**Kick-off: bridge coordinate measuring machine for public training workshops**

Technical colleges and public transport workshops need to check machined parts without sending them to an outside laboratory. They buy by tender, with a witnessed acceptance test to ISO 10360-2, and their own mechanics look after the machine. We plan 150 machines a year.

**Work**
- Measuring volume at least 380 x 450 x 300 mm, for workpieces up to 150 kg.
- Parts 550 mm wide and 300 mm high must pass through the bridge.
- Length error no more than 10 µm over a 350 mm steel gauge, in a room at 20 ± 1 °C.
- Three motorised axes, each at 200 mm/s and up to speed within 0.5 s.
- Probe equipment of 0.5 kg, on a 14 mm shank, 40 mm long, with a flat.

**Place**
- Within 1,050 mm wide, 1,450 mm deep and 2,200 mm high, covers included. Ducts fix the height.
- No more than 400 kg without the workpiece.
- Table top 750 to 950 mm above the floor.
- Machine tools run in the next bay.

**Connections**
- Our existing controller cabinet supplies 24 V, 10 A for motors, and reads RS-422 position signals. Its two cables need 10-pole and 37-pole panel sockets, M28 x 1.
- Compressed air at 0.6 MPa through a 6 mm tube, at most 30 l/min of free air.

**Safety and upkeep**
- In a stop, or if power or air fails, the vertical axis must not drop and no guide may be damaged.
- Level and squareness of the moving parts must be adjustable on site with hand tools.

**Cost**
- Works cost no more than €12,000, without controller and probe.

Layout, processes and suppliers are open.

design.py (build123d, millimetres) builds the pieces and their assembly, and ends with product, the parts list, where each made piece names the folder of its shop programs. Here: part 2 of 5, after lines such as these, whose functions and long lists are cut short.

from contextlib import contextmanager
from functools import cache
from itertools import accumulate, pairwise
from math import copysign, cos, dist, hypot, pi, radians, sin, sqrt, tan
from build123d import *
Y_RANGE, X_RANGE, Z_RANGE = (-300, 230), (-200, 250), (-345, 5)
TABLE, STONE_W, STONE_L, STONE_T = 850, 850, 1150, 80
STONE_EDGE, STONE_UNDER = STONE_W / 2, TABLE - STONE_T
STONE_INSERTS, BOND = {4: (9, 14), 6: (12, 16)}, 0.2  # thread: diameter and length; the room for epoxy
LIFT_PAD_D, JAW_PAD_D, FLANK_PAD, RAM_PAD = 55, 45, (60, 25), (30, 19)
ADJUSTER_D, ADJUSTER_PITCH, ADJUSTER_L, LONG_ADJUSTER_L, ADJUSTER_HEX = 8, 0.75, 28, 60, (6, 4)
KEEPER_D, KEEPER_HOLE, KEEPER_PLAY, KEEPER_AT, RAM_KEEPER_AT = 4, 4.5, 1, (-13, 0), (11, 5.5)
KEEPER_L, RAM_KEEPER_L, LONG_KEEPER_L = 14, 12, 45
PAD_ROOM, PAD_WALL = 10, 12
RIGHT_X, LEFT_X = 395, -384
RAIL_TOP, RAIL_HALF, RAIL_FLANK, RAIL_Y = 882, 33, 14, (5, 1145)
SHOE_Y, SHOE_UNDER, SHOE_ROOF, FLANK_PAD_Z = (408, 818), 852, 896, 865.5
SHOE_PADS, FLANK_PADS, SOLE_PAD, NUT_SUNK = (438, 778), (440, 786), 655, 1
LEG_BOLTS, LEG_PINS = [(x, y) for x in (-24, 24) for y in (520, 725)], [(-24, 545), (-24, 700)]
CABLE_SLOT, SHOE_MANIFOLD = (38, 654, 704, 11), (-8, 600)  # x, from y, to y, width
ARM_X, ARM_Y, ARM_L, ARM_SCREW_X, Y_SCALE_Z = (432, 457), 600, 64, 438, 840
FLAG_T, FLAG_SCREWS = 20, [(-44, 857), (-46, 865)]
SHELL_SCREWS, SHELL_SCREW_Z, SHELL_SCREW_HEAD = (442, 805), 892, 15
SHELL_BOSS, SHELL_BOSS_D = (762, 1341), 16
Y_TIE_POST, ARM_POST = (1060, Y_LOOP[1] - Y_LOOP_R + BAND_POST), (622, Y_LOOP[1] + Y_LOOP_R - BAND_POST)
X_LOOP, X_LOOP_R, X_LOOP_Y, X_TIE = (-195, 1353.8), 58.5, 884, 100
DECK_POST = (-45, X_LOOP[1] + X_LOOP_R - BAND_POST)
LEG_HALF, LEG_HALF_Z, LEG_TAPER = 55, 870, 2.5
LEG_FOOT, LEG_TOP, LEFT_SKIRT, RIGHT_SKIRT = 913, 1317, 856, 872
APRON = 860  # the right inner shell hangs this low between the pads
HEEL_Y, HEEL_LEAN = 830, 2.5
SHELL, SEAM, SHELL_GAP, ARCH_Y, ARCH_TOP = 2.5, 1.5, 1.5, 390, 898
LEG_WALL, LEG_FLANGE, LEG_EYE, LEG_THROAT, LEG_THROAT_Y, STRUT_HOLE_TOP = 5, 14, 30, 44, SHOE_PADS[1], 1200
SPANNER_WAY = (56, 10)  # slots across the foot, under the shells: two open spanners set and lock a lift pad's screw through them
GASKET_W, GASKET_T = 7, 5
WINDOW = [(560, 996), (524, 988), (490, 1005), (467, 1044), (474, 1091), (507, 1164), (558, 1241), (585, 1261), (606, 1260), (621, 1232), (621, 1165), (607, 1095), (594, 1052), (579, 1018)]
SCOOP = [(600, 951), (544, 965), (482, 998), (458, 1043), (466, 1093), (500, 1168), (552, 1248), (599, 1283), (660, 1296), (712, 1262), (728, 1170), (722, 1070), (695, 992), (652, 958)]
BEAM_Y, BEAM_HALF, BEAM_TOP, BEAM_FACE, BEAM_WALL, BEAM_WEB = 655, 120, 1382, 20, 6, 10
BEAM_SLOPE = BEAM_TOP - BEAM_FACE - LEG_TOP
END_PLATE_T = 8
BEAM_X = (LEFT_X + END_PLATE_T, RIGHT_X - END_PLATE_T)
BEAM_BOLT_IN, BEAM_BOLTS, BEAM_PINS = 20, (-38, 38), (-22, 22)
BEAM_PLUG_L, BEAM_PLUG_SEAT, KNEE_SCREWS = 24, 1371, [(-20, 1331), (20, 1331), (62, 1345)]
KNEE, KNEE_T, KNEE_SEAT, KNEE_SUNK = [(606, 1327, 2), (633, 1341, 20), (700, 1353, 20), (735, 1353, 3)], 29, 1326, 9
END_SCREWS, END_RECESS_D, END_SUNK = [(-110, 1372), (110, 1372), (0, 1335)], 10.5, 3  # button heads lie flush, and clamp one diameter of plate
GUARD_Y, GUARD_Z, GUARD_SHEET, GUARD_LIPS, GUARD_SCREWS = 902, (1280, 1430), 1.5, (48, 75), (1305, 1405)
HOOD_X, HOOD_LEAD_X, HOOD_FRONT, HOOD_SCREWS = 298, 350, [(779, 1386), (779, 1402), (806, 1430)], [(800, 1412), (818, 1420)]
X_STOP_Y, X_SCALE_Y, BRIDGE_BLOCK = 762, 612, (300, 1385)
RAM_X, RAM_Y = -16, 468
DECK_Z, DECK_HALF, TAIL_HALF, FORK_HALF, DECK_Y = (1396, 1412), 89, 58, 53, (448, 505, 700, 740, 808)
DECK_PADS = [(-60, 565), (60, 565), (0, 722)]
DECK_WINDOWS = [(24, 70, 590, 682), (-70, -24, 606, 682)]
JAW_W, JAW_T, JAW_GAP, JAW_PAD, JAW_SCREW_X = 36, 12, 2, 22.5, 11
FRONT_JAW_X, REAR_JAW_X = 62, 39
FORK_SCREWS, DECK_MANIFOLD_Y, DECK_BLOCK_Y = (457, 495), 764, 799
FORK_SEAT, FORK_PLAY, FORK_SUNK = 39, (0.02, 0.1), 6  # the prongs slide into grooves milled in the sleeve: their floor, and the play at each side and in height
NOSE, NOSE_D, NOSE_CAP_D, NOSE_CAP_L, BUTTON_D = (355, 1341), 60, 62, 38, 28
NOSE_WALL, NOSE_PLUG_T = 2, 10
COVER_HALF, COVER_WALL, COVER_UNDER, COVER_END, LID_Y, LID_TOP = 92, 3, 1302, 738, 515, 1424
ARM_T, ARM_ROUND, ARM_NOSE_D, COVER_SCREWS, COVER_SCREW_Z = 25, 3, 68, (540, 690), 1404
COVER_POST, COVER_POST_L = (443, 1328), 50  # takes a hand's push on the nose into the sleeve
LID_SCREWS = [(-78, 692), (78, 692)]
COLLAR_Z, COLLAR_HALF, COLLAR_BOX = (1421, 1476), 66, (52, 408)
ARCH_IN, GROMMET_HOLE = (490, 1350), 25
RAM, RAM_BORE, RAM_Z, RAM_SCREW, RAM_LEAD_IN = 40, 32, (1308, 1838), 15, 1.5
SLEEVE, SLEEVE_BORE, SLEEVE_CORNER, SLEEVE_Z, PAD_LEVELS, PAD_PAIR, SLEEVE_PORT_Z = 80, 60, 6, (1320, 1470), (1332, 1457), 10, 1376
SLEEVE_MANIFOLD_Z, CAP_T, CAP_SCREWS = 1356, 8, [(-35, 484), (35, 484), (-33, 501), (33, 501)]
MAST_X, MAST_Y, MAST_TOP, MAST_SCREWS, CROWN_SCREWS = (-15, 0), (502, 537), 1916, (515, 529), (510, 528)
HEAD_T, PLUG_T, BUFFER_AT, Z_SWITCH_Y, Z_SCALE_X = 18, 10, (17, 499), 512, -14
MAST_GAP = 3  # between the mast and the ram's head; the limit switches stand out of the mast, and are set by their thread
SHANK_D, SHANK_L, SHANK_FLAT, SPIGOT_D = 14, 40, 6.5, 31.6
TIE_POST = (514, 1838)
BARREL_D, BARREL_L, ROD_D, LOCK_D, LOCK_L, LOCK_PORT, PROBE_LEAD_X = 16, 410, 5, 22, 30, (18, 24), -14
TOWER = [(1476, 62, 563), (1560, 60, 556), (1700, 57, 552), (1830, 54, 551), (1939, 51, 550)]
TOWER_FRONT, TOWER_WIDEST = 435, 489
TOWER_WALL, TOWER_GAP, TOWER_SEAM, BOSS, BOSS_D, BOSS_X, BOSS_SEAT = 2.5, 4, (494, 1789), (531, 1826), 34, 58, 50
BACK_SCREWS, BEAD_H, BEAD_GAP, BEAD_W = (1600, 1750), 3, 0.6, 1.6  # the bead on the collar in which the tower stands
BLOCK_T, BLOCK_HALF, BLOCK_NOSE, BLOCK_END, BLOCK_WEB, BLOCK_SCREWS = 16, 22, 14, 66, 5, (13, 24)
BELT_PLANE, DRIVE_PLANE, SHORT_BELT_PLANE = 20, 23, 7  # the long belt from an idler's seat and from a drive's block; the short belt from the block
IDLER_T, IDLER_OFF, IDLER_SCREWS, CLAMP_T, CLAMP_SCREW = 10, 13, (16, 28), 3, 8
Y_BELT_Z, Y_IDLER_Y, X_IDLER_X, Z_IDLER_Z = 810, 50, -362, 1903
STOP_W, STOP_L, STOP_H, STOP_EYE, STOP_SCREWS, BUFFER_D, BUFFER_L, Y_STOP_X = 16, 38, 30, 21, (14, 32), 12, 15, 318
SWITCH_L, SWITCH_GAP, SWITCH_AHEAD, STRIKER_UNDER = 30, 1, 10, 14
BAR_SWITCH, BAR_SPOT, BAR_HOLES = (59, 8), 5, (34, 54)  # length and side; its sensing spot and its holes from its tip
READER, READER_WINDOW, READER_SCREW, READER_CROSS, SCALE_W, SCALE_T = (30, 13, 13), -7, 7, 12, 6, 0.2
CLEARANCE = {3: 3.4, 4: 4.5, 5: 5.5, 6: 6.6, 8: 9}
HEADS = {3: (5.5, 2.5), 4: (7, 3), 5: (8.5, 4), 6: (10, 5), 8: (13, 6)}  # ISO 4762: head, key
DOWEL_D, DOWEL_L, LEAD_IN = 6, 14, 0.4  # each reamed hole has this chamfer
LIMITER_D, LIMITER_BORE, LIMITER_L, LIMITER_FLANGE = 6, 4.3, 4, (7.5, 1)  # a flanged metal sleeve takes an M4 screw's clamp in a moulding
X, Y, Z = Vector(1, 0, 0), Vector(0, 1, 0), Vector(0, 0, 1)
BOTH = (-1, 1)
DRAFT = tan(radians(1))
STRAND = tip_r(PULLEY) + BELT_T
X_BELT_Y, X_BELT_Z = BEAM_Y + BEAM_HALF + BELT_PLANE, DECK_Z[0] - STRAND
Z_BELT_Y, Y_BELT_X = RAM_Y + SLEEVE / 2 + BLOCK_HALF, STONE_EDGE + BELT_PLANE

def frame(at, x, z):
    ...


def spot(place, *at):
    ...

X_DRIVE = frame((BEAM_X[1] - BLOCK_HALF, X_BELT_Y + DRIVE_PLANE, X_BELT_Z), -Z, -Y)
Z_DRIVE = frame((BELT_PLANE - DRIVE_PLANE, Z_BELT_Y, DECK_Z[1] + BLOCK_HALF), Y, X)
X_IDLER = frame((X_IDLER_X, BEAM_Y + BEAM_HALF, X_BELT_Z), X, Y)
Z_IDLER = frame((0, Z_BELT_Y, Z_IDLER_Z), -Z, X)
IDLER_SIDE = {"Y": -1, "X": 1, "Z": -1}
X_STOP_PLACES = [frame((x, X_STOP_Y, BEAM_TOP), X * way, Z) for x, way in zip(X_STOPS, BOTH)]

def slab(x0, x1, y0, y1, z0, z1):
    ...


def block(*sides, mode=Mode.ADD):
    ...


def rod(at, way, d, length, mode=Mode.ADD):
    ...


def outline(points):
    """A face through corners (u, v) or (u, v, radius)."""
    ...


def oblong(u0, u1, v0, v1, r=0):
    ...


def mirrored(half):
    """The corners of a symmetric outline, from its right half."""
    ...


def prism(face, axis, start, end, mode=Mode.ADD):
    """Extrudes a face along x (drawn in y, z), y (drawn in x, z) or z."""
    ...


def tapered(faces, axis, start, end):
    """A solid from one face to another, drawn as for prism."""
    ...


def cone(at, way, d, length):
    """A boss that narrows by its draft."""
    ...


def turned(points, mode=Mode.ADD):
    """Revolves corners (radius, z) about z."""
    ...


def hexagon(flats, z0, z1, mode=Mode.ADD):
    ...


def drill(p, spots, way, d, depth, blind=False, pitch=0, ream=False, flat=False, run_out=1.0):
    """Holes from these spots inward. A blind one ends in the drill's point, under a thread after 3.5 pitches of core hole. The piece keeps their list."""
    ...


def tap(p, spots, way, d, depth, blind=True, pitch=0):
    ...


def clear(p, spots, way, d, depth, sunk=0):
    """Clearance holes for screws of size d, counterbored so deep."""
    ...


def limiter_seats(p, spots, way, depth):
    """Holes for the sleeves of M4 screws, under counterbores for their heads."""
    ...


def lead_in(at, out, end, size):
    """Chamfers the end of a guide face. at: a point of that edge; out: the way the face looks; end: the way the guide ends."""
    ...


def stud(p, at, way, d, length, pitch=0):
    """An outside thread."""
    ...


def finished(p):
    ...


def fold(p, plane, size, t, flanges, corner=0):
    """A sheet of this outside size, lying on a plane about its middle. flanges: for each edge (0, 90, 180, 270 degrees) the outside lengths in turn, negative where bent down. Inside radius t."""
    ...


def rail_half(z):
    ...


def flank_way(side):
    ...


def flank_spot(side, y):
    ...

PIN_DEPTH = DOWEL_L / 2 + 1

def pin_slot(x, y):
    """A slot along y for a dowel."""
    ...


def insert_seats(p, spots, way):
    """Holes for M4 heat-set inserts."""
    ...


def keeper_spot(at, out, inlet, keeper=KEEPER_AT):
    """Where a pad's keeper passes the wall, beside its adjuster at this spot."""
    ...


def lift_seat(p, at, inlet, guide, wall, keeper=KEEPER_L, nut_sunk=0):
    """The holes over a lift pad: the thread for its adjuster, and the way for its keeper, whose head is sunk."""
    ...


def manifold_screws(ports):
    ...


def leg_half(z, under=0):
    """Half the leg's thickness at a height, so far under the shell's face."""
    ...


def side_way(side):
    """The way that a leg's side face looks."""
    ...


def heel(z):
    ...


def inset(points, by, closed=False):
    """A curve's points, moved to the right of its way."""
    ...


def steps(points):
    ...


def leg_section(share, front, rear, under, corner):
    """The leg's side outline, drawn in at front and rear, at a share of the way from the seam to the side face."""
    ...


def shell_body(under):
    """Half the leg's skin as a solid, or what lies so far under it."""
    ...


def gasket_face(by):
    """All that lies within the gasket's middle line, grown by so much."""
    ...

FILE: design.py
def arches(apron=False):
    """Notches, seen from the side, that open the leg's rounded nose and its heel for the guide, and an apron for the flags and the pads' screws."""
    low = LEFT_SKIRT - 10
    nose = outline([(ARCH_Y - 24, low), (ARCH_Y + 1, low), (ARCH_Y, ARCH_TOP - 14, 20), (ARCH_Y - 7, ARCH_TOP, 6.5), (ARCH_Y - 24, ARCH_TOP)])
    notch = lambda y, out, top: outline([(y, low), (y + out, low), (y + out, top), (y, top, 6.5)])
    return [nose, notch(HEEL_Y - 5, 25, ARCH_TOP)] + [notch(y - s * 20, s * 110, RIGHT_SKIRT) for s, y in zip(BOTH, SHOE_PADS) if apron]


@cache
def make_shell(side, outer, skirt):
    """A vacuum-formed half of a leg's cover. The outer one caps the leg's top and is screwed to shoe and end plate; the inner one ends under the beam."""
    with BuildPart() as p:
        add(shell_body(0))
        add(shell_body(SHELL), mode=Mode.SUBTRACT)
        block(SEAM, 80, 300, 900, skirt, 1400 if outer else LEG_TOP - 2, mode=Mode.INTERSECT)
        prism(gasket_face(GASKET_W / 2), "x", 0, 80, Mode.SUBTRACT)
        for arch in arches(skirt == APRON):
            prism(arch, "x", 0, 80, Mode.SUBTRACT)
        if side < 0:
            mirror(about=Plane.YZ, mode=Mode.REPLACE)
        if outer:
            clear(p, [Vector(side * leg_half(SHELL_SCREW_Z), y, SHELL_SCREW_Z) + side_way(side) for y in SHELL_SCREWS], -side_way(side), 4, SHELL + 2)
    return finished(p)


def make_right_outer_shell():
    return make_shell(1, True, RIGHT_SKIRT)


def make_right_inner_shell():
    return make_shell(-1, False, APRON)


def make_left_outer_shell():
    return make_shell(-1, True, LEFT_SKIRT)


def make_left_inner_shell():
    return make_shell(1, False, LEFT_SKIRT)


@cache
def make_shell_boss():
    """Glued into an outer shell's head, and screwed from behind the end plate. z runs outward, x upward"""
    length, lean = round(leg_half(SHELL_BOSS[1], SHELL), 1), tan(radians(LEG_TAPER)) * SHELL_BOSS_D
    with BuildPart() as p:
        rod((0, 0, 0), Z, SHELL_BOSS_D, length + lean)
        prism(outline([(-SHELL_BOSS_D, 0), (SHELL_BOSS_D, 0), (SHELL_BOSS_D, length - lean), (-SHELL_BOSS_D, length + lean)]), "y", -SHELL_BOSS_D, SHELL_BOSS_D, Mode.INTERSECT)
        tap(p, [(0, 0, 0)], Z, 4, 10)
    return finished(p)


@cache
def make_gasket(outer=True):
    """A rubber strip that closes the gap between the shell's window and the casting. It lies flat: x is the leg's y, y its height."""
    with BuildPart() as p:
        prism(gasket_face(GASKET_W / 2), "z", -GASKET_T / 2, GASKET_T / 2)
        prism(gasket_face(-GASKET_W / 2), "z", -GASKET_T, GASKET_T, Mode.SUBTRACT)
        top = 1400 if outer else LEG_TOP - 2
        prism(outline([(400, LEFT_SKIRT), (heel(LEFT_SKIRT) - 3, LEFT_SKIRT), (heel(top) - 3, top), (400, top)]), "z", -GASKET_T, GASKET_T, Mode.INTERSECT)
    return finished(p)


def make_inner_gasket():
    return make_gasket(False)


def scoop(under):
    """The hollow from the window's edge out to the side face."""
    rim, edge = inset(SCOOP, -under / 4, True), inset(WINDOW, -under, True)
    rows, deep = [(0, 0), (0.3, 0.09), (0.58, 0.25), (0.8, 0.47), (0.93, 0.7), (1.01, 1)], SHELL + SHELL_GAP + under
    loops = [[(y + (v - y) * k, z + (w - z) * k) for (y, z), (v, w) in zip(edge, rim)] for _, k in rows]
    return Solid.make_loft([Wire([Edge.make_spline([Vector(s * leg_half(z, deep), y, z) for y, z in loop], periodic=True, parameters=steps(SCOOP + SCOOP[:1]))]) for (s, _), loop in zip(rows, loops)])


@cache
def leg_body(under):
    """Half the casting as a solid, or the room so far within it."""
    deep = SHELL + SHELL_GAP + under
    return Solid.make_loft([leg_section(0, 14 + under, 7 + under, deep, 10), leg_section(1, 19 + under, 9 + under, deep, 10)], ruled=True) - scoop(under)


@cache
def leg_room():
    """The cored hollow in foot, strut, pillar and head"""
    low, high = LEG_FOOT + LEG_FLANGE, LEG_TOP - LEG_FLANGE
    with BuildPart() as p:
        add(leg_body(LEG_WALL))
        block(0, 80, 300, 900, low, high, mode=Mode.INTERSECT)
        mirror(about=Plane.YZ)
    return p.part


def leg_openings(past):
    """Over each lift pad's screw the casting is open from foot to top; these openings carry the core, and the rear one passes the cables"""
    eye, throat = (LEG_FOOT - past, LEG_FOOT + LEG_FLANGE + 4), (LEG_TOP - LEG_FLANGE - 4, LEG_TOP + past)
    spans = [(SHOE_PADS[0], LEG_EYE, eye[0], STRUT_HOLE_TOP)] + [(y, *size) for y, d in ((SOLE_PAD, LEG_EYE), (LEG_THROAT_Y, LEG_THROAT)) for size in ((LEG_EYE, *eye), (d, *throat))]
    return [Solid.make_cylinder(d / 2, high - low, Plane((0, y, low))) for y, d, low, high in spans]


def cable_slot():
    x, y0, y1, w = CABLE_SLOT
    return oblong(x - w / 2, x + w / 2, y0, y1, w / 2 - 0.1)


@cache
def make_leg():
    """One casting serves both sides: its top is drilled for the beam on either hand."""
    slot = pin_slot(*LEG_PINS[1])
    with BuildPart() as p:
        add(leg_body(0))
        block(-1, 80, 300, 900, LEG_FOOT, LEG_TOP, mode=Mode.INTERSECT)
        mirror(about=Plane.YZ)
        add(leg_room(), mode=Mode.SUBTRACT)
        add(leg_openings(1), mode=Mode.SUBTRACT)
        prism(cable_slot(), "z", LEG_FOOT, LEG_FOOT + LEG_FLANGE + 1, Mode.SUBTRACT)
        for y in (SOLE_PAD, LEG_THROAT_Y):
            block(-80, 80, y - SPANNER_WAY[0] / 2, y + SPANNER_WAY[0] / 2, LEG_FOOT, LEG_FOOT + SPANNER_WAY[1], mode=Mode.SUBTRACT)
        prism(slot, "z", LEG_FOOT, LEG_FOOT + PIN_DEPTH, Mode.SUBTRACT)
        tap(p, [(*at, LEG_FOOT) for at in LEG_BOLTS], Z, 8, LEG_FLANGE, blind=False)
        drill(p, [(*LEG_PINS[0], LEG_FOOT)], Z, DOWEL_D, PIN_DEPTH, blind=True, ream=True)
        tap(p, [(s * BEAM_BOLT_IN, BEAM_Y + y, LEG_TOP) for s in BOTH for y in BEAM_BOLTS], -Z, 8, 18)
        drill(p, [(s * BEAM_BOLT_IN, BEAM_Y + y, LEG_TOP) for s in BOTH for y in BEAM_PINS], -Z, 6, 8, blind=True, ream=True)
    return finished(p)


def shoe_section():
    off = lambda z, by: rail_half(z) + by / cos(radians(RAIL_FLANK))
    knee = RIGHT_SKIRT - 4
    outside = [(off(SHOE_UNDER, PAD_ROOM + PAD_WALL), SHOE_UNDER), (off(knee, PAD_ROOM + PAD_WALL), knee), (leg_half(RIGHT_SKIRT, SHELL), RIGHT_SKIRT), (leg_half(LEG_FOOT, SHELL), LEG_FOOT)]
    return outline(mirrored([(off(RAIL_TOP, PAD_ROOM) - 6, SHOE_ROOF), (off(RAIL_TOP, PAD_ROOM), RAIL_TOP), (off(SHOE_UNDER, PAD_ROOM), SHOE_UNDER), *outside]))


SHOE_MANIFOLD_PLACE = frame((*SHOE_MANIFOLD, SHOE_ROOF), Y, -Z)
ARM_SCREWS = [ARM_Y + s * (ARM_L / 2 - 7) for s in BOTH]


def shoe_body(p, side):
    """The extrusion under a leg, with the holes that both legs need."""
    prism(shoe_section(), "y", *SHOE_Y)
    prism(cable_slot(), "z", SHOE_UNDER, LEG_FOOT, Mode.SUBTRACT)
    clear(p, [(*at, LEG_FOOT) for at in LEG_BOLTS], -Z, 8, LEG_FOOT - SHOE_ROOF)
    drill(p, [(*at, LEG_FOOT) for at in LEG_PINS], -Z, 6, LEG_FOOT - SHOE_ROOF, ream=True)
    z = SHELL_SCREW_Z - SHELL * tan(radians(LEG_TAPER))
    tap(p, [(side * leg_half(z, SHELL), y, z) for y in SHELL_SCREWS], -side_way(side), 4, 7)


@cache
def make_guide_shoe():
    with BuildPart() as p:
        shoe_body(p, 1)
        for y, flank_y, inlet in zip(SHOE_PADS, FLANK_PADS, (Y, -Y)):
            lift_seat(p, (0, y, LEG_FOOT), inlet, RAIL_TOP, LEG_FOOT - SHOE_ROOF, nut_sunk=NUT_SUNK)
            for s in BOTH:
                at = flank_spot(s, flank_y) + flank_way(s) * (PAD_ROOM + PAD_WALL)
                tap(p, [at], -flank_way(s), ADJUSTER_D, PAD_WALL, False, ADJUSTER_PITCH)
                drill(p, [keeper_spot(at, flank_way(s), inlet)], -flank_way(s), KEEPER_HOLE, PAD_WALL)
        tap(p, [(ARM_SCREW_X - RIGHT_X, y, SHOE_UNDER) for y in ARM_SCREWS], Z, 4, 11)
        tap(p, [spot(SHOE_MANIFOLD_PLACE, *at, 0) for at in manifold_screws(7)], Z, 3, 7)
        for y, way in zip(SHOE_Y, (Y, -Y)):
            tap(p, [(x, y, z) for x, z in FLAG_SCREWS], way, 3, 8)
    return finished(p)


@cache
def make_left_sole():
    with BuildPart() as p:
        shoe_body(p, -1)
        lift_seat(p, (0, SOLE_PAD, LEG_FOOT), Y, TABLE, LEG_FOOT - SHOE_ROOF, LONG_KEEPER_L, NUT_SUNK)
    return finished(p)


@cache
def make_flag():
    """Passes over the limit switch and then meets the buffer, at each end of the bridge's travel."""
    far, near, low, high = Y_STOP_X - STOP_W / 2 - RIGHT_X, Y_STOP_X + STOP_W / 2 + BAR_SWITCH[1] + 2 - RIGHT_X, TABLE + STRIKER_UNDER, TABLE + STOP_H - 2
    with BuildPart() as p:
        prism(outline([(far, low, 2), (near + 4, low, 3.5), (near + 4, SHOE_UNDER, 2), (-38, SHOE_UNDER, 2), (-40, RIGHT_SKIRT - 1, 2), (near - 2, RIGHT_SKIRT - 1, 3.5), (near - 2, high, 2), (far, high, 2)]), "y", 0, FLAG_T)
        clear(p, [(x, 0, z) for x, z in FLAG_SCREWS], Y, 3, FLAG_T)
    return finished(p)


def arm_recess(past):
    return oblong(ARM_Y - 18, ARM_Y + 18, Y_SCALE_Z - 8, SHOE_UNDER + past, 3.5)


@cache
def make_belt_arm():
    """Hangs beside the stone from the shoe. It takes the Y belt's clamp, the Y reader in a recess, and the post for the rolling loop."""
    low, back = Y_BELT_Z + STRAND, STONE_EDGE + 1 + READER[2]
    with BuildPart() as p:
        block(*ARM_X, ARM_Y - ARM_L / 2, ARM_Y + ARM_L / 2, low, SHOE_UNDER)
        prism(arm_recess(8), "x", ARM_X[0], back, Mode.SUBTRACT)
        clear(p, [(ARM_SCREW_X, y, low) for y in ARM_SCREWS], Z, 4, SHOE_UNDER - low, sunk=5.5)
        clear(p, [(ARM_X[1], ARM_Y + s * READER_SCREW, Y_SCALE_Z) for s in BOTH], -X, 3, ARM_X[1] - back, sunk=3.5)
        tap(p, [(Y_BELT_X + s * CLAMP_SCREW, ARM_Y, low) for s in BOTH], Z, 3, 7)
        tap(p, [(ARM_X[1], *ARM_POST)], -X, 4, 7)
    return finished(p)


def beam_hollow(by=0.0):
    """The corners of the rear hollow, y from the beam's middle, drawn in by so much but for its floor."""
    w, floor = BEAM_WALL + by, LEG_TOP + BEAM_WALL
    foot, side = BEAM_HALF - BEAM_SLOPE + BEAM_WALL - w * sqrt(2), BEAM_HALF - 20 - by
    return [(BEAM_WEB / 2 + by, floor, 3), (foot, floor, 3), (side, floor + side - foot, 3), (side, BEAM_TOP - w, 3), (BEAM_WEB / 2 + by, BEAM_TOP - w, 3)]


def beam_section(stock=0.0):
    """The outside, with stock on the underside and the three guide faces, and its two hollows."""
    knee, lean = BEAM_TOP - BEAM_FACE, stock * sqrt(2)
    outside = mirrored([(BEAM_HALF - BEAM_SLOPE + lean - stock, LEG_TOP - stock), (BEAM_HALF, knee - lean), (BEAM_HALF, BEAM_TOP + stock)])
    return [outline([(BEAM_Y + s * q[0], *q[1:]) for q in points]) for points, s in ((outside, 1), (beam_hollow(), 1), (beam_hollow(), -1))]


BEAM_SEATS = (LEFT_X + BEAM_BOLT_IN, RIGHT_X - BEAM_BOLT_IN)
BEAM_SLOTS = [(x, BEAM_Y + BEAM_PINS[1]) for x in BEAM_SEATS]


@cache
def make_beam():
    outside, *hollows = beam_section()
    slots = [pin_slot(*at) for at in BEAM_SLOTS]
    with BuildPart() as p:
        prism(outside, "x", *BEAM_X)
        for hollow in hollows:
            prism(hollow, "x", *BEAM_X, Mode.SUBTRACT)
        for slot in slots:
            prism(slot, "z", LEG_TOP, LEG_TOP + BEAM_WALL, Mode.SUBTRACT)
        drill(p, [(x, BEAM_Y + y, BEAM_TOP) for x in BEAM_SEATS for y in BEAM_BOLTS], -Z, 14, BEAM_WALL)  # way in for the screws
        clear(p, [(x, BEAM_Y + y, LEG_TOP) for x in BEAM_SEATS for y in BEAM_BOLTS], Z, 8, BEAM_WALL)
        drill(p, [(x, BEAM_Y + BEAM_PINS[0], LEG_TOP) for x in BEAM_SEATS], Z, DOWEL_D, BEAM_WALL, ream=True)
        for x, way in zip(BEAM_X, (X, -X)):
            tap(p, [(x, BEAM_Y + y, z) for y, z in END_SCREWS], way, 5, 12)
        tap(p, [spot(place, x, 0, 0) for place in X_STOP_PLACES for x in STOP_SCREWS], -Z, 4, 12)
        tap(p, [spot(X_IDLER, x, IDLER_SIDE["X"] * IDLER_OFF, 0) for x in IDLER_SCREWS], -Y, 4, 11)
    return finished(p)


@cache
def make_beam_plug():
    """Bonded into a hollow's end, so that the bolts clamp solid metal. x from its bolt, y from the beam's middle"""
    top = BEAM_TOP - BEAM_WALL - BOND
    with BuildPart() as p:
        prism(outline(beam_hollow(BOND)), "x", -BEAM_PLUG_L / 2, BEAM_PLUG_L / 2)
        clear(p, [(0, BEAM_BOLTS[1], top)], -Z, 8, top - LEG_TOP - BEAM_WALL, sunk=top - BEAM_PLUG_SEAT)
        tap(p, [(BEAM_PLUG_L / 2, y, z) for y, z in KNEE_SCREWS if y > 0], -X, 8, BEAM_PLUG_L, blind=False)
    return finished(p)


@cache
def make_knee():
    """Stands on the outer half of the right leg's top, and is bolted through the end plate to the beam's plugs. x from the leg's seam"""
    top = KNEE[-1][1]
    with BuildPart() as p:
        prism(outline([(KNEE[0][0], LEG_TOP, 1), *KNEE, (KNEE[-1][0], LEG_TOP, 1)]), "x", 0, KNEE_T)
        clear(p, [(BEAM_BOLT_IN, BEAM_Y + y, top) for y in BEAM_BOLTS], -Z, 8, top - LEG_TOP, sunk=top - KNEE_SEAT)
        clear(p, [(KNEE_T, BEAM_Y + y, z) for y, z in KNEE_SCREWS], -X, 8, KNEE_T, sunk=KNEE_SUNK)
    return finished(p)


@cache
def make_end_plate(drive=False):
    """Closes the beam's end and carries the guard; the right one also the X drive and its hood."""
    back, low, high = GUARD_Y - GUARD_SHEET, GUARD_Z[0] + GUARD_SHEET + 0.5, GUARD_Z[1] - GUARD_SHEET - 0.5
    front, step, out = BEAM_Y - BEAM_HALF, GUARD_Y - GUARD_LIPS[0], X if drive else -X
    with BuildPart() as p:
        prism(outline([(front, BEAM_TOP), (front, BEAM_TOP - BEAM_FACE), (front + BEAM_SLOPE, LEG_TOP), (step, LEG_TOP, 2), (step, low, 3), (back, low, 4), (back, high, 4), (HOOD_FRONT[2][0], high, 6), (*HOOD_FRONT[1], 6), (HOOD_FRONT[0][0], BEAM_TOP, 2)]), "x", 0, END_PLATE_T)
        fixings = [(END_PLATE_T * drive, BEAM_Y + y, z) for y, z in END_SCREWS]
        clear(p, fixings, -out, 5, END_PLATE_T)
        drill(p, fixings, -out, END_RECESS_D, END_SUNK, blind=True, flat=True)
        tap(p, [(END_PLATE_T / 2, back, z) for z in GUARD_SCREWS], -Y, 4, 9)
        clear(p, [(0, *SHELL_BOSS)], X, 4, END_PLATE_T)
        if drive:
            tap(p, [spot(Pos(-BEAM_X[1], 0, 0) * X_DRIVE, x, BLOCK_HALF, -BLOCK_T / 2) for x in BLOCK_SCREWS], X, 5, END_PLATE_T, blind=False)
            clear(p, [(END_PLATE_T, *at) for at in HOOD_SCREWS], -X, 4, END_PLATE_T)
            clear(p, [(END_PLATE_T, BEAM_Y + y, z) for y, z in KNEE_SCREWS], -X, 8, END_PLATE_T)
    return finished(p)


def make_drive_end_plate():
    return make_end_plate(True)


BLOCK_SCREW = 24


@cache
def make_beam_guard():
    """A channel behind the beam, in which the carriage's cables roll."""
    with BuildPart() as p:
        plane = Plane(((LEFT_X + RIGHT_X) / 2, GUARD_Y, sum(GUARD_Z) / 2), x_dir=Z, z_dir=-Y)
        fold(p, plane, (GUARD_Z[1] - GUARD_Z[0], RIGHT_X - LEFT_X), GUARD_SHEET, {180: [GUARD_LIPS[0]], 0: [GUARD_LIPS[1]]})
        clear(p, [(x, GUARD_Y, z) for x in (LEFT_X + END_PLATE_T / 2, RIGHT_X - END_PLATE_T / 2) for z in GUARD_SCREWS], -Y, 4, GUARD_SHEET)
        drill(p, [(BRIDGE_BLOCK[0] + s * BLOCK_SCREW, GUARD_Y, BRIDGE_BLOCK[1]) for s in BOTH], -Y, 4.2, GUARD_SHEET)
        drill(p, [(X_TIE, GUARD_Y, GUARD_Z[0] + 14)], -Y, 5, GUARD_SHEET)  # a cable tie passes through these two
        drill(p, [(X_TIE, GUARD_Y - 36, GUARD_Z[0])], Z, 5, GUARD_SHEET)
    return finished(p)


@cache
def make_drive_hood():
    (y0, z0), (_, z1), (y2, z2), w, back = *HOOD_FRONT, 2.5, GUARD_Y - GUARD_LIPS[1] - 0.5
    with BuildPart() as p:
        prism(outline([(y0, z0), (y0, z1, 8), (y2, z2, 8), (back, z2), (back, z2 - w), (y2 + 1, z2 - w, 6), (y0 + w, z1 - 1, 6), (y0 + w, z0)]), "x", HOOD_X, BEAM_X[1])
        prism(outline([(y0 + 1, z1 - 1), (y2 + 1, z2 - 1), (back, z2 - 1), (back, z1 + 8), (y2 - 8, z1 + 4), (y2 - 12, z1 - 1)]), "x", BEAM_X[1] - 11, BEAM_X[1])  # rib for the screws
        for k in range(2):
            prism(outline([(y0 - 1.5, z1 - 8), (y0 - 1.5, z1 + 1, 8), (y2 - 1, z2 + 1.5, 8), (back, z2 + 1.5), (back, z2 - 1), (y2 + 1, z2 - 1), (y0 + 1, z1 - 1), (y0 + 1, z1 - 8)]), "x", BEAM_X[1] - 22 + 10 * k, BEAM_X[1] - 18 + 10 * k)
        insert_seats(p, [(BEAM_X[1], *at) for at in HOOD_SCREWS], -X)
        drill(p, [(HOOD_LEAD_X, y0, z1)], Y, 6, 10)  # for the limit switch's lead
    return finished(p)


# ---- Carriage, ram and tower ----

JAW_MID, JAW_SUNK = BEAM_HALF + JAW_GAP + JAW_T / 2, 7
JAW_PLACES = [frame((s * x, BEAM_Y, 0), X * way, Z) for x, way in ((FRONT_JAW_X, -1), (REAR_JAW_X, 1)) for s in BOTH]
JAW_SPOT, JAW_WAY = Vector(0, BEAM_HALF - JAW_PAD, BEAM_TOP - BEAM_FACE - JAW_PAD), Vector(0, 1, -1).normalized()
DECK_MANIFOLD_PLACE = frame((0, DECK_MANIFOLD_Y, DECK_Z[1]), -X, Z)
SLEEVE_MANIFOLD_PLACE = frame((0, RAM_Y - SLEEVE / 2, SLEEVE_MANIFOLD_Z), X, -Y)
DECK_MID = sum(DECK_Z) / 2


@cache
def make_deck():
    """The carriage's body: a plate over the beam, forked round the ram's sleeve."""
    y0, y1, y2, y3, y4 = DECK_Y
    fork, prong, thick = RAM_Y + SLEEVE / 2, FORK_SEAT + FORK_PLAY[0], DECK_Z[1] - DECK_Z[0]
    root = [(prong - 17, fork, 2), (prong - 12, fork + 5, 6), (prong, fork + 5, 6)]  # the sleeve's back stops on it, and its corners run free
    with BuildPart() as p:
        prism(outline(mirrored([*root, (prong, y0 + 3), (prong + 1, y0), (FORK_HALF, y0, 3), (FORK_HALF, y1 + 8, 6), (DECK_HALF, y1 + 8, 4), (DECK_HALF, y2 + 4, 6), (TAIL_HALF, y3 - 8, 6), (TAIL_HALF, y4, 4)])), "z", *DECK_Z)
        for window in DECK_WINDOWS:
            prism(oblong(*window, 8), "z", *DECK_Z, Mode.SUBTRACT)
        for x, y in DECK_PADS:
            lift_seat(p, (x, y, DECK_Z[1]), Y if x else -Y, BEAM_TOP, thick)
        clear(p, [spot(place, s * JAW_SCREW_X, JAW_MID, DECK_Z[1]) for place in JAW_PLACES for s in BOTH], -Z, 6, thick, sunk=JAW_SUNK)
        drill(p, [spot(place, 0, JAW_MID, DECK_Z[0]) for place in JAW_PLACES], Z, DOWEL_D, thick, ream=True)
        tap(p, [(DECK_POST[0], y4, DECK_POST[1])], -Y, 4, 7)
        clear(p, [(s * READER_SCREW, X_SCALE_Y, DECK_Z[1]) for s in BOTH], -Z, 3, thick, sunk=4)
        tap(p, [spot(Z_DRIVE, x, -BLOCK_HALF, -BLOCK_T / 2) for x in BLOCK_SCREWS], -Z, 5, thick, blind=False)
        tap(p, [spot(DECK_MANIFOLD_PLACE, *at, 0) for at in manifold_screws(7)] + [(s * BLOCK_SCREW, DECK_BLOCK_Y, DECK_Z[1]) for s in BOTH], -Z, 3, 8)
        tap(p, [(*at, DECK_Z[1]) for at in LID_SCREWS], -Z, 4, 9)
        tap(p, [(0, X_BELT_Y + s * CLAMP_SCREW, DECK_Z[0]) for s in BOTH], Z, 3, 7)
        for s in BOTH:
            clear(p, [(s * FORK_HALF, y, DECK_MID) for y in FORK_SCREWS], X * -s, 5, FORK_HALF - prong, sunk=FORK_SUNK)
            tap(p, [(s * DECK_HALF, y, COVER_SCREW_Z) for y in COVER_SCREWS], X * -s, 4, 8)
    return finished(p)


def jaw_section():
    inner, outer, along = BEAM_HALF + JAW_GAP, BEAM_HALF + JAW_GAP + JAW_T, Vector(0, -1, -1).normalized()
    near, far = (JAW_SPOT + JAW_WAY * by for by in (PAD_ROOM, PAD_ROOM + PAD_WALL))
    knee, toe = lambda face, y: (y, face.Z + y - face.Y), lambda face: (face.Y + 11 * along.Y, face.Z + 11 * along.Z, 1)
    return outline([(inner, DECK_Z[0]), (*knee(near, inner), 5.5), toe(near), toe(far), (*knee(far, outer), 8), (outer, DECK_Z[0])])


@cache
def make_jaw():
    """Reaches under the beam's slope with one pad; y from the beam's middle."""
    with BuildPart() as p:
        prism(jaw_section(), "x", -JAW_W / 2, JAW_W / 2)
        seat = JAW_SPOT + JAW_WAY * (PAD_ROOM + PAD_WALL)
        tap(p, [seat], -JAW_WAY, ADJUSTER_D, PAD_WALL, False, ADJUSTER_PITCH)
        drill(p, [keeper_spot(seat, JAW_WAY, X * s) for s in BOTH], -JAW_WAY, KEEPER_HOLE, PAD_WALL)  # for either hand
        tap(p, [(s * JAW_SCREW_X, JAW_MID, DECK_Z[0]) for s in BOTH], -Z, 6, 13)
        drill(p, [(0, JAW_MID, DECK_Z[0])], -Z, DOWEL_D, PIN_DEPTH, blind=True, ream=True)
    return finished(p)


# The ram's pads: the way they look out, their offset along the face, their level. Those on +x and +y are fixed, the others sprung.
RAM_PADS = [(way, off, z) for z in PAD_LEVELS for way in (X, Y, -X, -Y) for off in ((-PAD_PAIR, PAD_PAIR) if z == PAD_LEVELS[0] and way.X else (0,))]


def ram_spot(way, off, z, out):
    return Vector(0, RAM_Y, z) + way * out + Z.cross(way) * off


def ram_inlet(z):
    """A ram pad's nipple points to the sleeve's middle."""
    return Z if z == PAD_LEVELS[0] else -Z


FORK_GROOVE = (DECK_Z[0] - FORK_PLAY[1], DECK_Z[1])

@cache
def make_ram_sleeve():
    wall, half = (SLEEVE - SLEEVE_BORE) / 2, SLEEVE / 2
    with BuildPart() as p:
        prism(oblong(-half, half, RAM_Y - half, RAM_Y + half, SLEEVE_CORNER), "z", *SLEEVE_Z)
        prism(oblong(wall - half, half - wall, RAM_Y + wall - half, RAM_Y + half - wall), "z", *SLEEVE_Z, Mode.SUBTRACT)
        for s in BOTH:
            block(s * FORK_SEAT, s * half, RAM_Y - half, RAM_Y + half, *FORK_GROOVE, mode=Mode.SUBTRACT)
        for way, off, z in RAM_PADS:
            tap(p, [ram_spot(way, off, z, half)], -way, ADJUSTER_D, wall, False, ADJUSTER_PITCH)
            drill(p, [keeper_spot(ram_spot(way, off, z, half), way, ram_inlet(z), RAM_KEEPER_AT)], -way, KEEPER_HOLE, wall)
        for way in (X, Y, -X, -Y):
            drill(p, [ram_spot(way, 0, SLEEVE_PORT_Z + 24 * (way == -Y), half)], -way, 22, wall)  # way out for the air tubes
        for s in BOTH:
            tap(p, [(s * FORK_SEAT, y, DECK_MID) for y in FORK_SCREWS], X * -s, 5, wall + 1, blind=False)
            tap(p, [(s * half, *COVER_POST)], X * -s, 4, wall, blind=False)
            drill(p, [(s * half, *COVER_POST)], X * -s, 9, half + COVER_POST_L - CHEEK_X, blind=True, flat=True)
        tap(p, [spot(SLEEVE_MANIFOLD_PLACE, *at, 0) for at in manifold_screws(10)], Y, 3, 8)
        tap(p, [(*at, SLEEVE_Z[1]) for at in CAP_SCREWS], -Z, 4, 10)
    return finished(p)


RAM_SCREWS = [(s * RAM_SCREW, RAM_Y + t * RAM_SCREW) for s in BOTH for t in BOTH]


def ram_section(stock=0.0):
    half, edge = RAM / 2 + stock, RAM / 2 - 0.6 - stock
    return outline([(u, RAM_Y + v) for u, v in mirrored([(edge, -half), (half, -edge), (half, edge), (edge, half)])])


@cache
def make_ram():
    with BuildPart() as p:
        prism(ram_section(), "z", *RAM_Z)
        rod((0, RAM_Y, RAM_Z[0]), Z, RAM_BORE, RAM_Z[1] - RAM_Z[0], Mode.SUBTRACT)
        for way in (X, Y, -X, -Y):
            lead_in(ram_spot(way, 0, RAM_Z[0], RAM / 2), way, -Z, RAM_LEAD_IN)
        for z, way in zip(RAM_Z, (Z, -Z)):
            tap(p, [(*at, z) for at in RAM_SCREWS], way, 4, 10)
    return finished(p)


@cache
def make_probe_mount():
    """Its spigot is a pilot in the ram's bore. The 14 H7 socket takes the whole shank of a probe head, and a set screw bears on the shank's flat."""
    low = RAM_Z[0] - PLUG_T
    with BuildPart() as p:
        prism(oblong(-RAM / 2, RAM / 2, RAM_Y - RAM / 2, RAM_Y + RAM / 2, 2), "z", low, RAM_Z[0])
        rod((0, RAM_Y, low), Z, SPIGOT_D, SHANK_L)
        chamfer(p.edges().sort_by(Axis.Z)[-1], 1)
        drill(p, [(0, RAM_Y, low)], Z, SHANK_D, SHANK_L, ream=True)
        clear(p, [(*at, low) for at in RAM_SCREWS], Z, 4, PLUG_T, sunk=4)
        tap(p, [(0, RAM_Y - RAM / 2, low + PLUG_T / 2)], Y, 5, (RAM - SHANK_D) / 2 + 0.5, blind=False)
    return finished(p)


HEAD_TOP, HEAD_MID, HEAD_REACH = RAM_Z[1] + HEAD_T, RAM_Z[1] + HEAD_T / 2, Z_BELT_Y - STRAND


@cache
def make_ram_head():
    """Holds the balance cylinder and its rod lock; its arm reaches back to the Z belt, the buffers and the limit switches."""
    half, reach = RAM / 2, BELT_PLANE + CLAMP_SCREW + 4
    with BuildPart() as p:
        prism(outline([(-half, RAM_Y - half, 2), (half, RAM_Y - half, 2), (half, RAM_Y + half, 6), (reach, RAM_Y + half + 12, 6), (reach, HEAD_REACH, 1), (MAST_GAP, HEAD_REACH, 1), (MAST_GAP, RAM_Y + half, 4), (-half, RAM_Y + half, 2)]), "z", RAM_Z[1], HEAD_TOP)
        tap(p, [(0, RAM_Y, HEAD_TOP)], -Z, 12, HEAD_T, False, 1)
        clear(p, [(*at, HEAD_TOP) for at in RAM_SCREWS], -Z, 4, HEAD_T, sunk=6)
        drill(p, [(PROBE_LEAD_X, RAM_Y, HEAD_TOP)], -Z, 4, HEAD_T)
        tap(p, [(BELT_PLANE + s * CLAMP_SCREW, HEAD_REACH, HEAD_MID) for s in BOTH], -Y, 3, 7)
    return finished(p)


CAP_TOP, MAST_MID = SLEEVE_Z[1] + CAP_T, sum(MAST_X) / 2
Z_READER = frame((Z_SCALE_X, MAST_Y[0] - READER[2], CAP_TOP + 0.5 + READER[0] / 2), Z, Y)
BRACKET_Y, BRACKET_FOOT, BRACKET_UPRIGHT, BRACKET_SCREW = (490, 506), 4, 6.5, CAP_SCREWS[2]


def z_reader_screws(side):
    return [spot(Z_READER, s * READER_CROSS, side * READER[1] / 2, READER[2] / 2) for s in BOTH]


@cache
def make_reader_bracket():
    """Holds the Z reader upright behind the ram, along its scale"""
    face, toe, top = Z_SCALE_X - READER[1] / 2, 1 - SLEEVE / 2, CAP_TOP + READER[0] + 2
    back, sole = face - BRACKET_UPRIGHT, CAP_TOP + BRACKET_FOOT
    with BuildPart() as p:
        prism(outline([(toe, CAP_TOP), (face, CAP_TOP), (face, top), (back, top, 2), (back, sole, 2.5), (toe, sole, 1)]), "y", *BRACKET_Y)
        clear(p, [(*BRACKET_SCREW, sole)], -Z, 4, BRACKET_FOOT)
        tap(p, z_reader_screws(-1), -X, 3, 3.7)
    return finished(p)


@cache
def make_mast_foot():
    half, gap, pad_side, pad_back = SLEEVE / 2, RAM / 2 + 4, RAM_PAD[1] / 2 + 2, RAM_Y + SLEEVE_BORE / 2 + 0.5
    notch = [(-pad_side, RAM_Y + gap - 2, 1), (-pad_side, pad_back, 2), (pad_side, pad_back, 2), (pad_side, RAM_Y + gap - 2, 1)]  # for the upper rear pad
    with BuildPart() as p:
        prism(outline([(-half, RAM_Y + 11, 2), (-gap, RAM_Y + 11, 2), (-gap, RAM_Y + gap - 2, 2), *notch, (gap, RAM_Y + gap - 2, 2), (gap, RAM_Y + 11, 2), (half, RAM_Y + 11, 2), (half, RAM_Y + half, 6), (13, RAM_Y + half, 4), (13, MAST_Y[1] + 1, 4), (-22, MAST_Y[1] + 1, 4), (-22, RAM_Y + half, 4), (-half, RAM_Y + half, 6)]), "z", SLEEVE_Z[1], CAP_TOP)
        clear(p, [(*at, CAP_TOP) for at in CAP_SCREWS], -Z, 4, CAP_T)
        clear(p, [(MAST_MID, y, SLEEVE_Z[1]) for y in MAST_SCREWS], Z, 5, CAP_T, sunk=4)
        tap(p, [(*BUFFER_AT, CAP_TOP)], -Z, 4, CAP_T, blind=False)
    return finished(p)


Z_SWITCH_X, Z_SWITCHES = MAST_GAP - SWITCH_GAP, (HEAD_MID + Z_RANGE[0] - 4, HEAD_MID + Z_RANGE[1] + 4)


@cache
def make_mast():
    with BuildPart() as p:
        block(*MAST_X, *MAST_Y, CAP_TOP, MAST_TOP)
        tap(p, [(MAST_MID, y, CAP_TOP) for y in MAST_SCREWS], Z, 5, 9)
        tap(p, [(MAST_MID, y, MAST_TOP) for y in CROWN_SCREWS], -Z, 5, 10)
        tap(p, [(0, Z_SWITCH_Y, z) for z in Z_SWITCHES], -X, 8, -MAST_X[0], False, 1)
        tap(p, [spot(Z_IDLER, x, IDLER_SIDE["Z"] * IDLER_OFF, 0) for x in IDLER_SCREWS] + [(0, *BOSS), (0, *TIE_POST)], -X, 4, -MAST_X[0], blind=False)
        tap(p, [(MAST_MID, MAST_Y[1], z) for z in BACK_SCREWS], -Y, 4, 10)
    return finished(p)


@cache
def make_mast_crown():
    """The balance cylinder's rod hangs from it."""
    with BuildPart() as p:
        prism(outline([(-10, RAM_Y - 10, 6), (10, RAM_Y - 10, 6), (BUFFER_AT[0] + 8, BUFFER_AT[1] - 4, 6), (BUFFER_AT[0] + 8, BUFFER_AT[1] + 8, 4), (2, BUFFER_AT[1] + 14, 6), (2, MAST_Y[1], 3), (MAST_X[0] - 2, MAST_Y[1], 3), (MAST_X[0] - 2, BUFFER_AT[1], 6)]), "z", MAST_TOP, MAST_TOP + CAP_T)
        clear(p, [(MAST_MID, y, MAST_TOP + CAP_T) for y in CROWN_SCREWS] + [(0, RAM_Y, MAST_TOP + CAP_T)], -Z, 5, CAP_T)
        tap(p, [(*BUFFER_AT, MAST_TOP + CAP_T)], -Z, 4, CAP_T, blind=False)
    return finished(p)


def oval(z, half, front, back, widest=None, full=(2.5, 2.9)):
    """A level section between an ellipse and a rectangle, fuller at the back."""
    turns, widest = [(k + 0.5) * pi / 12 for k in range(24)], widest or (front + back) / 2
    bend = lambda v, t: copysign(abs(v) ** (2 / full[sin(t) > 0]), v)
    return Wire([Edge.make_spline([Vector(half * bend(cos(t), t), widest + (back - widest if sin(t) > 0 else widest - front) * bend(sin(t), t), z) for t in turns], periodic=True, parameters=list(range(25)))])


NOSE_WAY, DOME_FULL, CHEEK_X = (sin(radians(35)), cos(radians(35))), (3.2, 3.2), COVER_HALF - COVER_WALL
DOME = [(1350, 85, 376, 660), (1382, 79, 390, 640), (1402, 72, 404, 620), (COLLAR_Z[0] + 2, COLLAR_HALF - 1, 420, 606)]
RAMP = [(NOSE[0] + 24, NOSE[1] + 23), (470, 1408), (LID_Y - 0.5, 1417)]


def arm_sweep(under):
    """The side outline of nose and arm, so far under their top."""
    (y, z), r = NOSE, ARM_NOSE_D / 2 - under
    return [Vector(y - r * cos(radians(35)), z + r * sin(radians(35))), Vector(400 + under / 3, 1403 - under), Vector(LID_Y, 1420 - under)]


@cache
def dome_body(under):
    """A ramp from the nose tube and a dome that rises from it to the collar, as a solid; or all that lies so far under them."""
    w, past, (start, knee, end) = under, bool(under), RAMP
    run = lambda a, b: (a[0] + (a[0] - b[0]) * 0.02 * past, a[1] + (a[1] - b[1]) * 0.02 * past - w * 1.1)
    first, last = run(start, knee), run(end, knee)
    dome = Solid.make_loft([oval(z - 0.5 * w * (z < 1410), half - w, front + 1.1 * w, back, full=DOME_FULL) for z, half, front, back in DOME])
    with BuildPart() as p:
        prism(outline([(first[0], 1340), first, (knee[0] + w / 4, knee[1] - w, 90 - w), last, (last[0], 1340)]), "x", -CHEEK_X - past, CHEEK_X + past)
        add(dome & slab(-99, 99, first[0], last[0], 0, COLLAR_Z[0] + past))
    return p.part


@cache
def make_dome():
    with BuildPart() as p:
        add(dome_body(0))
        add(dome_body(COVER_WALL), mode=Mode.SUBTRACT)
    return finished(p)


FLOOR_Y = (420, BEAM_Y - BEAM_HALF + 36)


@cache
def make_cheek():
    """A side of the carriage's cover. It runs back over the beam, and under its slope."""
    (y, z), gap = NOSE, 4
    start, mid, end = arm_sweep(2)
    front, knee = BEAM_Y - BEAM_HALF - gap, BEAM_TOP - BEAM_FACE - 2
    rear = [end, (COVER_END, end.Y), (COVER_END, BEAM_TOP + gap), (front, BEAM_TOP + gap), (front, knee), (FLOOR_Y[1], knee + front - FLOOR_Y[1]), (FLOOR_Y[1], COVER_UNDER), (FLOOR_Y[0], COVER_UNDER), (y, z - NOSE_D / 2)]
    with BuildPart() as p:
        with BuildSketch() as cheek:
            with BuildLine():
                Spline(start, mid, end, tangents=[NOSE_WAY, (1, 0.04)])
                Polyline(rear)
                RadiusArc(rear[-1], start, NOSE_D / 2 + 1)
            make_face()
        prism(cheek.face(), "x", 0, COVER_WALL)
        clear(p, [(0, *NOSE), (0, *COVER_POST)] + [(0, at, COVER_SCREW_Z) for at in COVER_SCREWS], X, 4, COVER_WALL)
        drill(p, [(0, *ARCH_IN)], X, GROMMET_HOLE, COVER_WALL)
    return finished(p)


@cache
def make_cover_floor():
    """Closes the cover from below, and slides on round the ram"""
    half = RAM / 2 + 4
    with BuildPart() as p:
        prism(outline(mirrored([(CHEEK_X, FLOOR_Y[0]), (CHEEK_X, FLOOR_Y[1]), (half, FLOOR_Y[1], 3), (half, RAM_Y - half, 4)])), "z", COVER_UNDER, COVER_UNDER + COVER_WALL)
    return finished(p)


@cache
def make_nose_tube():
    with BuildPart() as p:
        rod((0, 0, -CHEEK_X), Z, NOSE_D, 2 * CHEEK_X)
        rod((0, 0, -CHEEK_X), Z, NOSE_D - 2 * NOSE_WALL, 2 * CHEEK_X, Mode.SUBTRACT)
    return finished(p)


@cache
def make_nose_plug():
    r = NOSE_D / 2 - NOSE_WALL - 0.1
    with BuildPart() as p:
        turned([(0, -NOSE_PLUG_T), (r - 1, -NOSE_PLUG_T), (r, 1 - NOSE_PLUG_T), (r, -0.3), (r - 0.3, 0), (0, 0)])
        tap(p, [(0, 0, 0)], -Z, 4, NOSE_PLUG_T, blind=False)
    return finished(p)


@cache
def make_side_arm(side=1):
    """A trim arm: screwed at the nose, and located on the cover's screw heads."""
    (y, z), r = NOSE, ARM_NOSE_D / 2
    start, mid, end = arm_sweep(0)
    tail, throat = Vector(COVER_END, end.Y + 1), Vector(y + r * cos(radians(25)), z + r * sin(radians(25)))
    with BuildPart() as p:
        with BuildSketch() as face:
            with BuildLine():
                Spline(start, mid, end, tail, tangents=[NOSE_WAY, (1, 0)])
                Line(tail, (COVER_END, BEAM_TOP + 5))
                Spline((COVER_END, BEAM_TOP + 5), (540, BEAM_TOP + 5), (430, 1378), throat, tangents=[(-1, 0), (-0.85, -0.52)])
                ThreePointArc(throat, (y, z - r), start)
            make_face()
            fillet(face.vertices().sort_by_distance(throat)[0], 7)
            fillet(face.vertices().group_by(Axis.X)[-1], 5)
        prism(face.face(), "x", side * COVER_HALF, side * (COVER_HALF + ARM_T))
        fillet(p.faces().sort_by(Axis.X)[-(side > 0)].edges(), ARM_ROUND)
        drill(p, [(side * COVER_HALF, at, COVER_SCREW_Z) for at in COVER_SCREWS], X * side, 8, 4, blind=True, flat=True)
        clear(p, [(side * COVER_HALF, y, z)], X * side, 4, ARM_T)
    return finished(p)


def make_left_side_arm():
    return make_side_arm(-1)


@cache
def make_nose_cap():
    r = NOSE_CAP_D / 2
    with BuildPart() as p:
        turned([(0, 0), (r - 1, 0), (r, 1), (r, 12, 30), (r - 6, NOSE_CAP_L, 5), (0, NOSE_CAP_L)])
        drill(p, [(0, 0, NOSE_CAP_L)], -Z, CLEARANCE[4], NOSE_CAP_L)
        drill(p, [(0, 0, NOSE_CAP_L)], -Z, BUTTON_D - 3, NOSE_CAP_L - 8, blind=True, flat=True)
    return finished(p)


@cache
def collar_body(under):
    """The collar as a solid with the lid and its two feet, or the room within it."""
    (low, high), (box_half, box_front), lean = COLLAR_Z, COLLAR_BOX, 1.2
    box = lambda w: oblong(w - box_half, box_half - w, box_front + w, 470, 5 - under)
    ring = lambda w: outline(mirrored([(COLLAR_HALF - w, 419 + w, 34 - w), (COLLAR_HALF - w, 570 - w, 30 - w)]))
    w = under
    with BuildPart() as p:
        prism(outline([(530 + w, low), (650 - w, low), (649 - w, LID_TOP + 2 - w), (618 - w, 1432 - w, 20), (606 - w, 1461 - w, 14 - w), (531 + w, 1461 - w)]), "x", -80, 30)  # hump over the Z motor
        prism(outline([(w - 75, low), (25 - w, low), (25 - w - lean, high), (w + lean - 75, high)]), "y", 500, 700, Mode.INTERSECT)
        add(tapered([box(w), box(w + lean)], "z", low, high - w - 0.5))
        add(tapered([ring(w), ring(w + lean)], "z", low, high - w))
        _, half, back = TOWER[0]
        if under:
            extrude(Face(oval(high - 5, half - 5, TOWER_FRONT + 4, back - 5, TOWER_WIDEST)), amount=6, dir=Z)
        else:
            for by, mode in ((BEAD_GAP + BEAD_W, Mode.ADD), (BEAD_GAP, Mode.SUBTRACT)):
                extrude(Face(oval(high, half + by, TOWER_FRONT - by, back + by, TOWER_WIDEST)), amount=BEAD_H, dir=Z, mode=mode)
            block(-COVER_HALF, COVER_HALF, LID_Y, COVER_END, low, LID_TOP)
            add([cone((*at, low), -Z, 13, low - DECK_Z[1]) for at in LID_SCREWS])
    return p.part


@cache
def make_collar():
    """Covers the upper ram bearings and the Z drive, and runs back as the carriage's lid."""
    with BuildPart() as p:
        add(collar_body(0))
        add(collar_body(COVER_WALL), mode=Mode.SUBTRACT)
        limiter_seats(p, [(*at, LID_TOP) for at in LID_SCREWS], -Z, LID_TOP - DECK_Z[1])
    return finished(p)


TOWER_LOW, TOWER_TOP = TOWER[0][0], TOWER[-1][0]


@cache
def tower_body(under):
    """The tower's skin as a solid that runs past both its ends, or what lies so far under it."""
    past = lambda k: (3 + under) * ((k == len(TOWER) - 1) - (k == 0))
    return Solid.make_loft([oval(z + past(k), half - under, TOWER_FRONT + under, back - under, TOWER_WIDEST) for k, (z, half, back) in enumerate(TOWER)])


def tower_seam(by):
    """All behind the seam between the white halves and the back, grown by so much."""
    (y, z), low = TOWER_SEAM, BOSS[1] - BOSS_D / 2 - 3
    return outline([(y - by, 1400), (y - by, z + by / 2), (BOSS[0] - 8 - by / 2, low + by), (600, low + 1.5 + by), (600, 1400)])


def roofed(under):
    """All of the right half under the tower's sloping top."""
    return Solid.extrude(outline([(TOWER_GAP / 2, 1400), (99, 1400), (99, TOWER_TOP - under - 97 * DRAFT), (TOWER_GAP / 2, TOWER_TOP - under)]).moved(Plane.XZ.location), Y * 999)


@cache
def ear(under):
    """The round ear and the swelling that leads to it, or what lies so far under them."""
    (y, z), r, (seam_y, seam_z), high = BOSS, BOSS_D / 2 - under, TOWER_SEAM, BOSS_X - under
    web = lambda by: outline([(y - 2, z + r - 1.5 + by), (470, z - 6 - under + by), (470, seam_z - 50 + under - by), (seam_y + 8, seam_z - 50 + under - by), (y, z - r)])
    with BuildPart() as p:
        add(tapered([web(1), web(0)], "x", 0, high))
        prism(outline([(0, 465), (high - 12, 465), (high - 1, seam_y + 6), (high - 1, 600), (0, 600)]), "z", 1700, 1900, Mode.INTERSECT)
        add(cone((0, y, z), X, 2 * (r + DRAFT * high), high))
    return p.part


@cache
def ram_cover_body():
    """The right half as a solid."""
    with BuildPart() as p:
        add(ear(0))
        add(tower_body(0))
        add(roofed(0), mode=Mode.INTERSECT)
    return p.part


@cache
def ram_cover_room():
    """What its core takes from it: the inside, the ear's hollow, the notch for the back, and the open foot."""
    inside = BOSS_X - TOWER_WALL
    with BuildPart() as p:
        add(tower_body(TOWER_WALL))
        add(ear(TOWER_WALL))
        add(cone((inside, *BOSS), -X, 18, inside - BOSS_SEAT), mode=Mode.SUBTRACT)
        add(roofed(TOWER_WALL), mode=Mode.INTERSECT)
        add(tapered([tower_seam(1), tower_seam(0)], "x", 0, 70))
        prism(outline([(0, 1400), (70, 1400), (70, TOWER_LOW - 0.1), (0, TOWER_LOW + 0.7)]), "y", 400, 590)
    return p.part


@cache
def make_ram_cover(side=1):
    """One half of the tower. It stands within the collar's bead and is screwed on at its ear."""
    with BuildPart() as p:
        add(ram_cover_body())
        add(ram_cover_room(), mode=Mode.SUBTRACT)
        if side < 0:
            mirror(about=Plane.YZ, mode=Mode.REPLACE)
        drill(p, [(side * BOSS_X, *BOSS)], X * -side, CLEARANCE[4], BOSS_X - BOSS_SEAT)
        drill(p, [(side * BOSS_X, *BOSS)], X * -side, 13, 5, blind=True, flat=True)
    return finished(p)


def make_left_ram_cover():
    return make_ram_cover(-1)


@cache
def make_tower_gasket():
    """A rubber strip between the tower's halves. It lies flat: x is the tower's y, y its height."""
    back, end = TOWER[-1][2], BOSS[1] - BOSS_D / 2
    edge = lambda by: [(TOWER_FRONT - 0.3 + by, TOWER_LOW), (TOWER_FRONT - 0.3 + by, TOWER_TOP - by, 2), (back + 0.3 - by, TOWER_TOP - by, 2), (back + 1.5 - by, end)]
    with BuildPart() as p:
        prism(outline(edge(0) + edge(5)[::-1]), "z", -TOWER_GAP / 2, TOWER_GAP / 2)
    return finished(p)


BACK_SEAT, BACK_FROM = MAST_Y[1] + LIMITER_L, TOWER_SEAM[0] + 0.5


@cache
def back_room():
    """What the core takes from the tower's back: the inside between its two bosses, and all above and below it."""
    with BuildPart() as p:
        add(tower_body(1 + TOWER_WALL))
        add([cone((MAST_MID, MAST_Y[1] + 30, z), -Y, 14, 30) for z in BACK_SCREWS], mode=Mode.SUBTRACT)
        prism(oblong(400, 590, 1700, 2000) - tower_seam(-0.5), "x", -99, 99)
        prism(outline([(480, 1400), (590, 1400), (590, TOWER_LOW - 0.2), (480, TOWER_LOW + 1)]), "x", -99, 99)
    return p.part


def back_body():
    return tower_body(1) & slab(-99, 99, BACK_FROM, 600, 1400, 1830)


@cache
def make_ram_cover_back():
    with BuildPart() as p:
        add(back_body())
        add(back_room(), mode=Mode.SUBTRACT)
        limiter_seats(p, [(MAST_MID, BACK_SEAT + 20, z) for z in BACK_SCREWS], -Y, BACK_SEAT + 20 - MAST_Y[1])
    return finished(p)


# ---- Bought parts, to their catalogue sizes ----


@cache
def make_screw(d, length):
    head, key = HEADS[d]
    with BuildPart() as p:
        turned([(0, -length), (0.39 * d, -length), (d / 2, 0.12 * d - length), (d / 2, 0), (head / 2, 0), (head / 2, 0.9 * d), (0.45 * head, d), (0, d)])
        hexagon(key, 0.45 * d, d, Mode.SUBTRACT)
    return finished(p)


@cache
def make_button_screw(d, length):
    with BuildPart() as p:
        turned([(0, -length), (0.39 * d, -length), (d / 2, 0.12 * d - length), (d / 2, 0), (0.95 * d, 0), (0.95 * d, 0.1 * d), (0.75 * d, 0.36 * d), (0.4 * d, 0.55 * d), (0, 0.55 * d)])
        hexagon(0.63 * d, 0.2 * d, d, Mode.SUBTRACT)
    return finished(p)


@cache
def make_cover_screw():
    r = SHELL_SCREW_HEAD / 2
    with BuildPart() as p:
        turned([(0, 0), (r, 0), (r, 0.8), (r - 1.5, 1.6), (3, 2.5), (0, 2.5)])
        hexagon(2.5, 0.7, 2.5, Mode.SUBTRACT)
        stud(p, (0, 0, 0), -Z, 4, 8)
    return finished(p)


@cache
def make_set_screw(d, length):
    with BuildPart() as p:
        turned([(0, -length), (0.38 * d, -length), (d / 2, 0.12 * d - length), (d / 2, 0), (0, 0)])
        hexagon(d / 2, -d / 2, 0, Mode.SUBTRACT)
    return finished(p)


@cache
def make_keeper(length):
    """A shoulder screw, whose shoulder stands on z = 0."""
    with BuildPart() as p:
        turned([(0, 0), (KEEPER_D / 2, 0), (KEEPER_D / 2, length), (3, length), (3, length + 2.5), (0, length + 2.5)])
        hexagon(2, length + 0.8, length + 2.5, Mode.SUBTRACT)
        stud(p, (0, 0, 0), -Z, 3, 4)
    return finished(p)


@cache
def make_dowel():
    r = DOWEL_D / 2
    with BuildPart() as p:
        turned([(0, 0), (r - 0.3, 0), (r, 1.2), (r, DOWEL_L - 1.2), (r - 0.3, DOWEL_L), (0, DOWEL_L)])
    return finished(p)


@cache
def make_stone_insert(thread):
    """Drawn without its knurl"""
    d, length = STONE_INSERTS[thread]
    with BuildPart() as p:
        rod((0, 0, 0), -Z, d, length)
        tap(p, [(0, 0, 0)], -Z, thread, length, blind=False)
    return finished(p)


@cache
def make_hexagon_bolt(d, length, flats, head):
    with BuildPart() as p:
        hexagon(flats, 0, head)
        rod((0, 0, 0), -Z, d, length)
    return finished(p)


@cache
def make_nut(d, flats, height, pitch=0):
    with BuildPart() as p:
        hexagon(flats, 0, height)
        tap(p, [(0, 0, height)], -Z, d, height, False, pitch)
    return finished(p)


@cache
def make_ring(bore, *stages):
    """A plain round part: diameter, from z, to z for each of its stages."""
    with BuildPart() as p:
        for d, z0, z1 in stages:
            rod((0, 0, z0), Z, d, z1 - z0)
        if bore:
            rod((0, 0, -99), Z, bore, 198, Mode.SUBTRACT)
    return finished(p)
